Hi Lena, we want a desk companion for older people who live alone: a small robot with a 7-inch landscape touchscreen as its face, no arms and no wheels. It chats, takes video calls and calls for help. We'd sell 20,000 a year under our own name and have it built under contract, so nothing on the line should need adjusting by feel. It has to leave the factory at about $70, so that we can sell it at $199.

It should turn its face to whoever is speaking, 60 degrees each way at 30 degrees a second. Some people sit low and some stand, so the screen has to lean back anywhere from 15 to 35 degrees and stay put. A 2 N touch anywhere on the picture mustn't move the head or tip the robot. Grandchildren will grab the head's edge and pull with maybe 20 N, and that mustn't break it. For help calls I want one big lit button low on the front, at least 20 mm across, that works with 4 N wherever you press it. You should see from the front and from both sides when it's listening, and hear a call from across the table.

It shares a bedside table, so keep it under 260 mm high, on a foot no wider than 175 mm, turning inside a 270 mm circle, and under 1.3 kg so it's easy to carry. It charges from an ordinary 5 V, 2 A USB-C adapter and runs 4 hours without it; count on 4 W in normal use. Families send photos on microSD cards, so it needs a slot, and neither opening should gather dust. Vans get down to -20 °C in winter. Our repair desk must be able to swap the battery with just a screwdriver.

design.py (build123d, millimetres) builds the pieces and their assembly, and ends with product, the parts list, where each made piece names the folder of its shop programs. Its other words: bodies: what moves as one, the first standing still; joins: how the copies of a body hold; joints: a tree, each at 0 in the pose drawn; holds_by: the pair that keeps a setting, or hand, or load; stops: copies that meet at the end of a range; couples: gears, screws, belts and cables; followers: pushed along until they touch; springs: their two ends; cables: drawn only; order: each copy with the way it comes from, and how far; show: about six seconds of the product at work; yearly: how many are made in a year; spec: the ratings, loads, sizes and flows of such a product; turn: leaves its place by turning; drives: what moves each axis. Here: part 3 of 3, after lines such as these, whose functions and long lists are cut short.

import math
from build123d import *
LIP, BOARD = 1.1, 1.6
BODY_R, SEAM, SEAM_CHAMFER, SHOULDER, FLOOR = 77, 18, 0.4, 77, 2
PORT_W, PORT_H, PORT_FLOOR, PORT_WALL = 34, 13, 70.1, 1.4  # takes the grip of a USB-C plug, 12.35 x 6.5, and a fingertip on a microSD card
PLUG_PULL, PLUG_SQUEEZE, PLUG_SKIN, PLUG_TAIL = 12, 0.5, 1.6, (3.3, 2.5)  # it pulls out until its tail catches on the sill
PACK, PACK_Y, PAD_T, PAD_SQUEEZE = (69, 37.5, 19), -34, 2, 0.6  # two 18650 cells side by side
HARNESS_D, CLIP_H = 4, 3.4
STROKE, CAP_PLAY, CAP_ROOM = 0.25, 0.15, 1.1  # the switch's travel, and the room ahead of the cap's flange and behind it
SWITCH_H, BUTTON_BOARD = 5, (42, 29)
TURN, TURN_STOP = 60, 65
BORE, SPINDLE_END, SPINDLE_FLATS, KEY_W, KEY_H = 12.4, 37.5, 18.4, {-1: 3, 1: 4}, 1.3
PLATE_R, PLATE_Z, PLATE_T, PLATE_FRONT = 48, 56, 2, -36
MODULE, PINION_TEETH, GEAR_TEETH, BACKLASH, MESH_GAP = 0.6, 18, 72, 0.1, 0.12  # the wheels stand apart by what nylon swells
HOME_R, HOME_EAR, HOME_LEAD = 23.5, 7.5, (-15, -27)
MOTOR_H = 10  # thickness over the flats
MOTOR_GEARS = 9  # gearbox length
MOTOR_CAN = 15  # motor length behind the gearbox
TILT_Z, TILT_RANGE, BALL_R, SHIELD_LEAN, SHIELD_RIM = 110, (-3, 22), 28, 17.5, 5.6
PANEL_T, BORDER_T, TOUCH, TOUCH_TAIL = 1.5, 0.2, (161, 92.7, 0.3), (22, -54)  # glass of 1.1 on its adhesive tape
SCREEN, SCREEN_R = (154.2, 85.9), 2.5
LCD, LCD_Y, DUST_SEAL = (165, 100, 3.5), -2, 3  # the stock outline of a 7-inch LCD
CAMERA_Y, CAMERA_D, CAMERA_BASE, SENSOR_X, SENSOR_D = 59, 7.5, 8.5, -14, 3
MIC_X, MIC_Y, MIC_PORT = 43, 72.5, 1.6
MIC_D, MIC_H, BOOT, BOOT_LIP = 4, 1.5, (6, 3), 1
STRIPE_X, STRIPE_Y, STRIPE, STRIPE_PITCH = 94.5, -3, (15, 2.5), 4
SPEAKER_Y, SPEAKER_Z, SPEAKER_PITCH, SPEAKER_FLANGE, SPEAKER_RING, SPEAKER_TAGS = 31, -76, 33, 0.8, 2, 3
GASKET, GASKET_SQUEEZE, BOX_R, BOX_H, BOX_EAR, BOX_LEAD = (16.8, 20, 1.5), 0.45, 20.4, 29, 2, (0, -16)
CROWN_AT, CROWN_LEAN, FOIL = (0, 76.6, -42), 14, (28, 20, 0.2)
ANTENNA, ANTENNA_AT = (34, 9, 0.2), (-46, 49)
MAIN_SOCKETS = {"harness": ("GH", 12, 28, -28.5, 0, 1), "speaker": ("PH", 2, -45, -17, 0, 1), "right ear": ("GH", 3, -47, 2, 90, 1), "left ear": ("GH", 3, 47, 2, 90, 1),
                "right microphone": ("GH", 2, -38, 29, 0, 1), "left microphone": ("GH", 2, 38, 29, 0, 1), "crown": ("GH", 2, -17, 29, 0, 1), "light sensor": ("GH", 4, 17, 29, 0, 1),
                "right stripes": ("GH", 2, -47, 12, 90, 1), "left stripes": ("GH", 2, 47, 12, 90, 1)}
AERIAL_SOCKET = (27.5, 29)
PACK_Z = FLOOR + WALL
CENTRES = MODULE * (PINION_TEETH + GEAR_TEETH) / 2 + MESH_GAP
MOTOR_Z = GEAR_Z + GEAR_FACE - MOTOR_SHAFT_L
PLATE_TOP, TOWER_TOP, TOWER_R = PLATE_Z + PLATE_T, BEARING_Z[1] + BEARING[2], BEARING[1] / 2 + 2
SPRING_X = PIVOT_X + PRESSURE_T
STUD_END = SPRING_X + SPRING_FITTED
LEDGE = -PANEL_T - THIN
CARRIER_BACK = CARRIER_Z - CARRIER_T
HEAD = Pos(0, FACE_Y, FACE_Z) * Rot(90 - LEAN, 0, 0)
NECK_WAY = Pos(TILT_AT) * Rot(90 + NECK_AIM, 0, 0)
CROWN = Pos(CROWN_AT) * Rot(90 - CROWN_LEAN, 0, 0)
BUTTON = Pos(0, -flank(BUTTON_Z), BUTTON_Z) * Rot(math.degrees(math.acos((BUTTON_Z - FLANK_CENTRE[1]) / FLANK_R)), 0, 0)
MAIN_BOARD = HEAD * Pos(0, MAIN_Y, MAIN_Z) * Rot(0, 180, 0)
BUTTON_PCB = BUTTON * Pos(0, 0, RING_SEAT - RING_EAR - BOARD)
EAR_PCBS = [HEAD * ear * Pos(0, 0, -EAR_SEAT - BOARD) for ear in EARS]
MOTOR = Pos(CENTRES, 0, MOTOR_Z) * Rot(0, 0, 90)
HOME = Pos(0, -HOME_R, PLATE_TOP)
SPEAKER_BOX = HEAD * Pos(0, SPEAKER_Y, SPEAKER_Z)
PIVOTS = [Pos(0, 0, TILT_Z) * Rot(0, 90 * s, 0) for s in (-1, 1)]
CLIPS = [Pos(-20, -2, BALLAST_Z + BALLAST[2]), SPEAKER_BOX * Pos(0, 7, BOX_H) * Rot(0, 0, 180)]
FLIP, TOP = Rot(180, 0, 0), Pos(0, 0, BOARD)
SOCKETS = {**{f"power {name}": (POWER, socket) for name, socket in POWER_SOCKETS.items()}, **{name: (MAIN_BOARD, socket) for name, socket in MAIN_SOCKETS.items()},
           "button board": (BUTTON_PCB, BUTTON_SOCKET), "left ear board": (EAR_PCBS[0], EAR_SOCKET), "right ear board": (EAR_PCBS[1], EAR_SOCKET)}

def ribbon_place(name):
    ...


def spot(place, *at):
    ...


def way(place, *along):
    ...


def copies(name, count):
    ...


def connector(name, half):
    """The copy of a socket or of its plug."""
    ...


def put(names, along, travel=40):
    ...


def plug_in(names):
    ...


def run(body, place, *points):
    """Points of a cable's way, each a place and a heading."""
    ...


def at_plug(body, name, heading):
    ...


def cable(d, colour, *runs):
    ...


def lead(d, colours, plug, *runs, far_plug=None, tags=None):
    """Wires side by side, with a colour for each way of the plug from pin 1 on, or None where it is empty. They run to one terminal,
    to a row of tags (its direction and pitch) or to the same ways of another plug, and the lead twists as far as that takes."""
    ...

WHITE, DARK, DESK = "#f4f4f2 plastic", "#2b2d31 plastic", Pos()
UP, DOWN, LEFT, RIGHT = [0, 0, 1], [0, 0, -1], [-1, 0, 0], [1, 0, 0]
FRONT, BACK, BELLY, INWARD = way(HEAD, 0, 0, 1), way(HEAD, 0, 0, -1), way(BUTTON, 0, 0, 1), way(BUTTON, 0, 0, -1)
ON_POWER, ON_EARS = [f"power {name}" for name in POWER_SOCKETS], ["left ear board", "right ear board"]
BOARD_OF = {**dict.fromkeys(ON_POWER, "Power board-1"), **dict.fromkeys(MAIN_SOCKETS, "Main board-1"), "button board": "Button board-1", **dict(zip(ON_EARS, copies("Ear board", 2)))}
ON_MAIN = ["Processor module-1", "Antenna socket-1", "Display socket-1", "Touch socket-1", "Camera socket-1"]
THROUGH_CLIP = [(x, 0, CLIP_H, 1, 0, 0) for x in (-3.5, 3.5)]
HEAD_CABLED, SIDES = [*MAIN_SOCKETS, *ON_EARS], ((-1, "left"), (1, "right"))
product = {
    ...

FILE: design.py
    "joins": [
        ["Foot ring-1", "Base dish-1", "glue"], ["Battery pad-1", "Battery clamp-1", "glue"], ["Face panel-1", "Front shell-1", "glue"], ["Display gasket-1", "Face panel-1", "glue"],
        *([copy, "Display carrier-1", "glue"] for copy in copies("Stripe lamp", 2)),
        ["Display cushion-1", "Display carrier-1", "glue"], ["Camera pad-1", "Display carrier-1", "glue"], ["Antenna-1", "Display carrier-1", "glue"],
        ["Thermal pad-1", "Processor module-1", "glue"], ["Touch foil-1", "Rear shell-1", "glue"], ["Light sensor-1", "Front shell-1", "glue"], ["Pinion-1", "Gear motor shaft-1", "press"],
        *([f"Bearing outer ring-{k}", "Neck support-1", "press"] for k in (1, 2)),
        *([f"Microphone boot-{k}", other, "press"] for k in (1, 2) for other in ("Front shell-1", f"Microphone-{k}")),
        ["Cable clip-1", "Ballast-1", "glue"], ["Cable clip-2", "Speaker box-1", "glue"], ["Speaker box-1", "Speaker-1", "glue"],
        ["Card socket-1", "Power board-1", "solder"], ["Charging socket-1", "Power board-1", "solder"], ["Switch body-1", "Button board-1", "solder"], *([copy, "Main board-1", "solder"] for copy in ON_MAIN),
        *([connector(name, "Socket"), BOARD_OF[name], "solder"] for name in SOCKETS), *([connector(name, "Plug"), connector(name, "Socket"), "press"] for name in SOCKETS),
    ],
    "joints": [
        # The range is the controller's; a hand turns the head on to 65 degrees, where the collar's lug meets the support's stops
        {"name": "turn", "type": "hinge", "on": "body", "moves": "neck", "at": [0, 0, TOWER_TOP], "axis": UP, "range": [-TURN, TURN]},
        {"name": "tilt", "type": "hinge", "on": "neck", "moves": "head", "at": [0, 0, TILT_Z], "axis": LEFT, "range": list(TILT_RANGE), "holds_by": ["Friction washer-3", "Right tilt bracket-1"]},
        {"name": "motor", "type": "hinge", "on": "body", "moves": "motor shaft", "at": [CENTRES, 0, MOTOR_Z], "axis": UP},
        {"name": "button", "type": "slide", "on": "body", "moves": "button", "at": spot(BUTTON, 0, 0, 0), "axis": INWARD, "range": [-CAP_PLAY, STROKE], "holds_by": "hand"},
        {"name": "click", "type": "slide", "on": "body", "moves": "plunger", "at": spot(BUTTON_PCB, 0, 0, BOARD + SWITCH_H), "axis": INWARD, "range": [0, STROKE]},
        # Once it is pulled out, the plug hangs down on its tail, clear of the sockets
        {"name": "port", "type": "slide", "on": "body", "moves": "port plug", "at": [0, BODY_R, SEAM + PORT_H / 2], "axis": [0, 1, 0], "range": [0, PLUG_PULL], "holds_by": ["Port plug-1", "Bell shell-1"]},
    ],
    "stops": [*({"joint": "tilt", "at": end, "between": ["Right tilt bracket-1", "Neck spindle-1"]} for end in TILT_RANGE),
              {"joint": "button", "at": -CAP_PLAY, "between": ["Button cap-1", "Light ring-1"]}, {"joint": "button", "at": STROKE, "between": ["Button cap-1", "Switch plunger-1"]},
              {"joint": "port", "at": 0, "between": ["Port plug-1", "Bell shell-1"]}, {"joint": "port", "at": PLUG_PULL, "between": ["Port plug-1", "Base dish-1"]}],
    "couples": [{"follows": "motor", "drive": "turn", "ratio": -GEAR_TEETH / PINION_TEETH, "between": ["Pinion-1", "Neck gear-1"]}],
    "springs": [{"copy": copy, "from": ["neck", spot(pivot, 0, 0, SPRING_X)], "to": ["neck", spot(pivot, 0, 0, STUD_END)]} for copy, pivot in zip(copies("Pivot spring", 2), PIVOTS)],
    "followers": [{"joint": "click", "between": ["Switch plunger-1", "Button cap-1"], "toward": -1}],
    # On 5 V the gear motor, whose own gearbox is about 250:1, gives a steady 0.045 N m at 34 rpm: through 4:1 at 85%, 0.15 N m at up to 50 degrees a second. The clutch limits the peak.
    # Drag, harness, speeding up and a slope of 10 degrees ask 0.04 N m. A touch of 2 N at the screen's edge makes 0.15 N m; on its encoder the motor holds 0.21 steadily.
    "drives": [{"joint": "turn", "by": ["Gear motor-1", "Gear motor shaft-1"], "rated": 0.15, "peak": 0.28, "speed": 30}],
    # Rails. VBUS: 5 V from a 2 A adapter on the USB-C socket, through a resettable fuse of 3 A to a switching charger that draws 1.9 A at most.
    # It feeds VSYS first and charges with what is left, 1 A at most; when the robot asks for more, the pack adds it.
    # VBAT: 3.7 V, 5 Ah from the protected pack, two contacts a pole, through a resettable fuse of 5 A; 1.2 A at the usual 4 W, 4 A at full load on a low pack.
    # +5V: 3 A from a synchronous step-up converter, through a switch. Full load is 2.4 A: processor 0.84, backlight 0.3, 3.3 V parts and camera 0.2,
    # motor at standstill 0.33, lamps and home switch 0.13, speaker 0.56; on the sound's crests 2.9 A. +3V3: 0.1 A for the controller and the memory card.
    # In the head +5V gives 9.6 V, 0.13 A for the backlight, and 3.8 V, 1.2 A: for the processor, for 3.3 V to display and touch, 2.8 V and 1.8 V to the camera, and a quiet 2.8 V to the microphones.
    # Motor and its encoder: an H-bridge of 1.8 A and two controller inputs on the power board, six-wire lead. Home switch: lamp on +5V, controller input, three-wire lead.
    # Belly button and its lamps: controller input and transistor, four-wire lead; on a long press the processor shuts down and the controller cuts +5V off, and the motor with it.
    # Harness through the spindle: three wires each of +5V and ground, 1 A a wire, two for the serial line and four for the memory card; clipped at both ends.
    # Speaker: class-D amplifier. Ear lamps and stripe lamps: two transistors. Microphones, light sensor, touch foil, antenna: one lead each to the main board.
    # Display, touch and camera: ribbons to the main board. There is no brake, fan or stop button.
    # Every lead with two plugs, the harness too, joins pin 1 to pin 1, and so on.
    # The leads from the rear shell lie in loops, so that the face can be held 100 away to plug them in.
    "cables": [
        cable(HARNESS_D, "black", at_plug("body", "power harness", 1), run("body", DESK, (-3.9, 27.5, 41.1, -0.55, 0.05, 0.6), (-17.5, 29.5, 47.5, -1, 0.13, 0.05), (-37.5, 25, 36.5, -0.45, -0.25, -0.7), (-36, 3.5, 18.5, 0.62, -0.7, -0.22)),
              run("body", CLIPS[0], *THROUGH_CLIP), run("body", DESK, (-4.7, -0.9, 21.4, 0.7, 0.13, 0.7), (0, 0, SPINDLE_END - 4, 0, 0, 1)), run("neck", DESK, (0, 0, PLATE_Z, 0, 0, 1), (0, 0, TILT_Z, 0, 0, 1)),
              run("head", HEAD, (7, -7, -48, 0.45, 1, 0.25), (19, 22, -43.6, 0, 1, 0), (14.5, 33.3, -43.6, -0.7, 0.7, 0)), run("head", CLIPS[1], *THROUGH_CLIP),
              run("head", HEAD, (-24, 38, -45, -1, 0, -0.15), (-45.5, 24, -61, -0.55, -0.65, -0.55), (-50, -6, -64, 0.1, -1, 0.3), (-36, -21, -43, 0.6, -0.2, 0.85)), at_plug("head", "harness", -1)),
        *lead(1.4, ("red", "red", "yellow", "black", "black"), "power battery",
              run("body", DESK, (-20, 20.8, 41, 0, -1, 0), (-22, 2, 31.5, -0.1, -1, -0.5), (-24, PACK_Y + PACK[1] / 2 - 2.7, PACK_Z + 16.1, 0, -1, -1))),
        *lead(0.8, ("red", "black", "yellow", "green", "blue", "white"), "power motor",
              run("body", DESK, (36, 41, 39, 0.7, -0.5, 0.5), (41, 24, 39, 0, -1, -0.3), (44, 12, 26, 0.1, -0.6, -1), (42, 3, 15.5, -0.7, -0.7, -0.4)), run("body", MOTOR, (0, -MOTOR_H / 2, -MOTOR_GEARS - MOTOR_CAN - 2.5, 0, 1, 0))),
        *lead(0.8, ("red", "white", "black"), "power home",
              run("body", DESK, (-37, 42, 44, -0.35, -0.8, 0.4), (-42, 10, 47, 0.1, -1, 0), (-27, -21, 46, 0.7, -0.7, 0), (*HOME_LEAD, PLATE_Z + 1, 0.2, 0, 1)), run("body", HOME, (-3.2, -4.5, 6, 1, 0, 0))),
        *lead(0.8, ("red", "white", "yellow", "black"), "button board",
              run("body", DESK, (-12, -35, 39, -1, 0.5, 0), (-36, -12, 41, -0.4, 1, 0), (-40, 28, 41, 0.3, 1, 0)), far_plug="power button"),
        *lead(1, ("red", "black"), "speaker", run("head", HEAD, (44, -16, -48, -0.1, -0.2, -1), (42, -3, -74, 0, 1, -0.2), (37, 11, -56, -0.3, 0, 1), (20, 9, -35, -1, 0, 0.2), (5, 13, -37, -0.8, 0.3, -0.5)),
              run("head", SPEAKER_BOX, (*BOX_LEAD, BOX_H, 0, 0, -1), (0, -16.8, 17, 0, 0, -1), (0, -16.6, 9.5, 0, 0, -1)), tags=(RIGHT, 2 * SPEAKER_TAGS)),
        *(wire for s, side in SIDES for wire in lead(0.8, ("red", "green", None), f"{side} ear board",
                                                    run("head", HEAD, (s * 76, -12, -42, -s * 0.8, -0.5, -0.3), (s * 64, -10, -62, 0, 0.7, -0.7), (s * 64, 16, -66, 0, 1, 0.3), (s * 57, 19, -43, -s * 0.4, -0.5, 0.8)), far_plug=f"{side} ear")),
        *(wire for s, side in SIDES for wire in lead(0.7, ("red", "black"), f"{side} stripes",
                                                    run("head", HEAD, (s * 56, 21, -30, s, 0, 0), (s * 86, 3, -23, s, -0.8, 0.4), (s * STRIPE_X, STRIPE_Y, CARRIER_BACK - 1, 0, 0, 1)))),
        *(wire for s, side in SIDES for wire in lead(0.7, ("red", "black"), f"{side} microphone",
                                                    run("head", HEAD, (s * 40, 50, -32, 0, 1, 0), (s * MIC_X, MIC_Y - 1, -15, 0, 0.2, 1), (s * MIC_X, MIC_Y, LEDGE - BOOT_LIP - MIC_H - 0.2, 0, 0, 1)))),
        *lead(0.7, (None, "red", "black", None), "light sensor", run("head", HEAD, (-16, 47, -32, 0, 1, 0), (SENSOR_X, CAMERA_Y, -18, 0, 0, 1), (SENSOR_X, CAMERA_Y, LEDGE - 1, 0, 0, 1))),
        *lead(0.8, ("red", None), "crown", run("head", HEAD, (28, 44, -39, 0.8, 0.1, -0.6), (44, 38, -66, 0.2, 0.1, -1), (36, 55, -68, -0.4, 0.6, 0.6), (18, 62, -45, -0.8, 0.4, 0.4)), run("head", HEAD * CROWN, (10, 0, FOIL[2], 0, 0, -1))),
        cable(1.1, "black", run("head", HEAD, (ANTENNA_AT[0] + 8, ANTENNA_AT[1], CARRIER_BACK - ANTENNA[2], 0, 0, -1), (-32.5, 43, -24, 0.7, -0.7, -0.1)), run("head", MAIN_BOARD * TOP, (*AERIAL_SOCKET, 1.25, 0, 0, -1))),
        cable(0.3, "orange", run("head", HEAD, (0, -36, LEDGE - LCD[2], 0, 0, -1), (0, -36, -12, 0, 0, -1)), run("head", ribbon_place("display"), (0, -2.8, 1, 0, 1, 0))),
        cable(0.3, "orange", run("head", HEAD, (TOUCH_TAIL[0], -TOUCH[1] / 2, -PANEL_T - TOUCH[2], 0, -1, -0.1), (TOUCH_TAIL[0], TOUCH_TAIL[1] + 2, LEDGE + 0.9, 0, -1, -0.1),
                                 (*TOUCH_TAIL, LEDGE - 1, 0, 0, -1), (*TOUCH_TAIL, CARRIER_BACK, 0, 0, -1)), run("head", ribbon_place("touch"), (0, -2.8, 1, 0, 1, 0))),
        cable(0.3, "orange", run("head", HEAD, (0, CAMERA_Y - CAMERA_BASE / 2, LEDGE - LCD[2], 0, -1, -0.2), (0, CAMERA_Y - 10, CARRIER_BACK, 0, -0.2, -1)), run("head", ribbon_place("camera"), (0, -2.8, 1, 0, 1, 0))),
    ],
    "order": [
        {"group": "power board", "steps": [{"put": ["Power board-1"]}, put(["Charging socket-1", "Card socket-1", *(connector(name, "Socket") for name in ON_POWER)], UP, 15)]},
        {"group": "button board", "steps": [{"put": ["Button board-1"]}, put(["Switch body-1", "Switch plunger-1"], BELLY, 15), put(connector("button board", "Socket"), INWARD, 15)]},
        {"group": "main board", "steps": [{"put": ["Main board-1"]}, put([*ON_MAIN, *(connector(name, "Socket") for name in MAIN_SOCKETS)], BACK, 15)]},
        *({"group": name, "steps": [{"put": [BOARD_OF[name]]}, put(connector(name, "Socket"), way(place, 0, 0, -1), 15)]} for name, place in zip(ON_EARS, EAR_PCBS)),
        *({"group": f"microphone {k}", "steps": [{"put": [f"Microphone boot-{k}"]}, put(f"Microphone-{k}", BACK, 10)]} for k in (1, 2)),
        {"group": "carrier", "steps": [{"put": ["Display carrier-1"]}, put(["Display cushion-1", "Camera pad-1"], FRONT, 10), put(["Antenna-1", *copies("Stripe lamp", 2)], BACK, 25)]},
        {"group": "face", "steps": [
            {"put": ["Front shell-1"]}, put(["Face panel-1", "Face border-1"], FRONT, 15), put("Display gasket-1", BACK, 20),
            put(["Touch display-1", "Camera-1", "Light sensor-1", *copies("Light guide", 2)], BACK, 25), put("@microphone 1", BACK, 15), put("@microphone 2", BACK, 15),
            put("@carrier", BACK, 30), put(copies("Carrier screw", 6), BACK, 30), put("@main board", BACK, 25), put(copies("Main board screw", 4), BACK, 25),
            put("Thermal pad-1", BACK, 15), put("Heat spreader-1", BACK, 20), put(copies("Spreader screw", 2), BACK, 25), *plug_in(MAIN_SOCKETS)]},
        {"group": "hinge", "steps": [
            {"put": ["Neck spindle-1"]},
            *(step for k, side, bracket in ((1, LEFT, "Left tilt bracket-1"), (2, RIGHT, "Right tilt bracket-1")) for step in (
                put(copy, side, 25) for copy in (f"Friction washer-{2 * k - 1}", bracket, f"Friction washer-{2 * k}", f"Pressure plate-{k}", f"Pivot spring-{k}", f"Pivot screw-{k}"))),
            put("Neck shield-1", DOWN, 85)]},
        {"group": "speaker", "steps": [{"put": ["Speaker-1", "Speaker cone-1"]}, put("Speaker box-1", FRONT), put("Cable clip-2", FRONT, 15)]},
        {"group": "rear", "steps": [
            {"put": ["Rear shell-1"]},
            *(step for k, name, place in zip((1, 2), ON_EARS, EAR_PCBS) for step in (
                put(f"Ear lens-{k}", way(place, 0, 0, 1), 20), {"put": [f"@{name}"], "path": [[15 * v for v in way(place, 0, 0, -1)], [60 * v for v in FRONT]]},
                {"put": [f"Ear screw-{k}"], "path": [[15 * v for v in way(place, 0, 0, -1)], [45 * v for v in FRONT]]})),
            *plug_in(ON_EARS), put("Touch foil-1", way(HEAD, 0, -0.5, 1), 55),
            {"put": ["@hinge"], "path": [[14 * v for v in way(HEAD * NECK_WAY, 0, 0, -1)], [0, 0, 50], [100 * v for v in FRONT]]},
            put(copies("Bracket screw", 4), FRONT, 80), put("Speaker gasket-1", FRONT, 80), put("@speaker", FRONT, 80), put(copies("Speaker screw", 4), FRONT, 80)]},

        {"group": "support", "steps": [
            {"put": ["Neck support-1"]}, put(["Bearing outer ring-1", "Bearing inner ring-1"], DOWN, 20), put("Bearing spacer-1", UP, 25), put(["Bearing outer ring-2", "Bearing inner ring-2"], UP, 15),
            put("Home switch-1", UP, 20), put("Home switch screw-1", UP, 25)]},
        {"group": "motor", "steps": [{"put": ["Gear motor-1", "Gear motor shaft-1"]}, put("Motor plate-1", UP, 15), put(copies("Gearbox screw", 2), UP, 15), put("Pinion-1", UP, 15)]},
        {"group": "button", "steps": [{"put": ["Light ring-1"]}, put("Button cap-1", INWARD, 25), put("@button board", INWARD, 25), put(copies("Button screw", 2), INWARD, 25), *plug_in(["button board"])]},
        {"group": "upper body", "steps": [
            {"put": ["Bell shell-1"]}, {"put": ["@button"], "path": [[25 * v for v in INWARD], [0, 0, -50]]}, put(copies("Ring screw", 2), DOWN, 35),
            {"put": ["@support"], "path": [[0, 0, -4], [0, 10, -10], [0, 0, -60]]}, put(copies("Support screw", 4), DOWN, 55), put("Neck collar-1", UP, 25), put("@rear", UP, 60),
            *(put(copy, DOWN) for copy in ("Clutch hub-1", "Neck gear-1", "Shim ring-1", "Wave washer-1", "Shim ring-2", "Circlip-1", "@motor")), put(copies("Motor screw", 2), DOWN, 50)]},
        {"group": "clamp", "steps": [{"put": ["Battery clamp-1"]}, put("Battery pad-1", DOWN, 10)]},
        {"put": ["Base dish-1"]}, put("Ballast-1", UP, 45), put(copies("Ballast screw", 2), UP, 50), put("Battery pack-1", UP, 50), put("@clamp", UP), put(copies("Clamp screw", 2), UP),
        put(["Cable clip-1", "Port plug-1"], UP), put("@power board", UP), put(copies("Power board screw", 4), UP), *plug_in(ON_POWER),
        put("@upper body", UP, 45), put(copies("Base screw", 4), DOWN, 60), put("Foot ring-1", DOWN, 10),
        put("@face", FRONT), put(copies("Head screw", 4), BACK, 85),
    ],
    "show": [{"move": {"button": STROKE}, "seconds": 0.3}, {"move": {"button": 0}, "light": True, "seconds": 0.3}, {"move": {"turn": -TURN}, "seconds": 2},
             {"move": {"turn": 35, "tilt": TILT_RANGE[1]}, "seconds": 3.2}, {"move": {"turn": 0, "tilt": 0}, "seconds": 1.2}],
    "spec": {"grams": 1050,
             "size": [240, None, 233], "volts": 5, "watts": 4, "run_hours": 4,
             "loads": [{"on": "Face panel-1", "newtons": 2, "way": BACK, "at": spot(HEAD, x, 0, 0)} for x in (0, SCREEN[0] / 2)]},
}
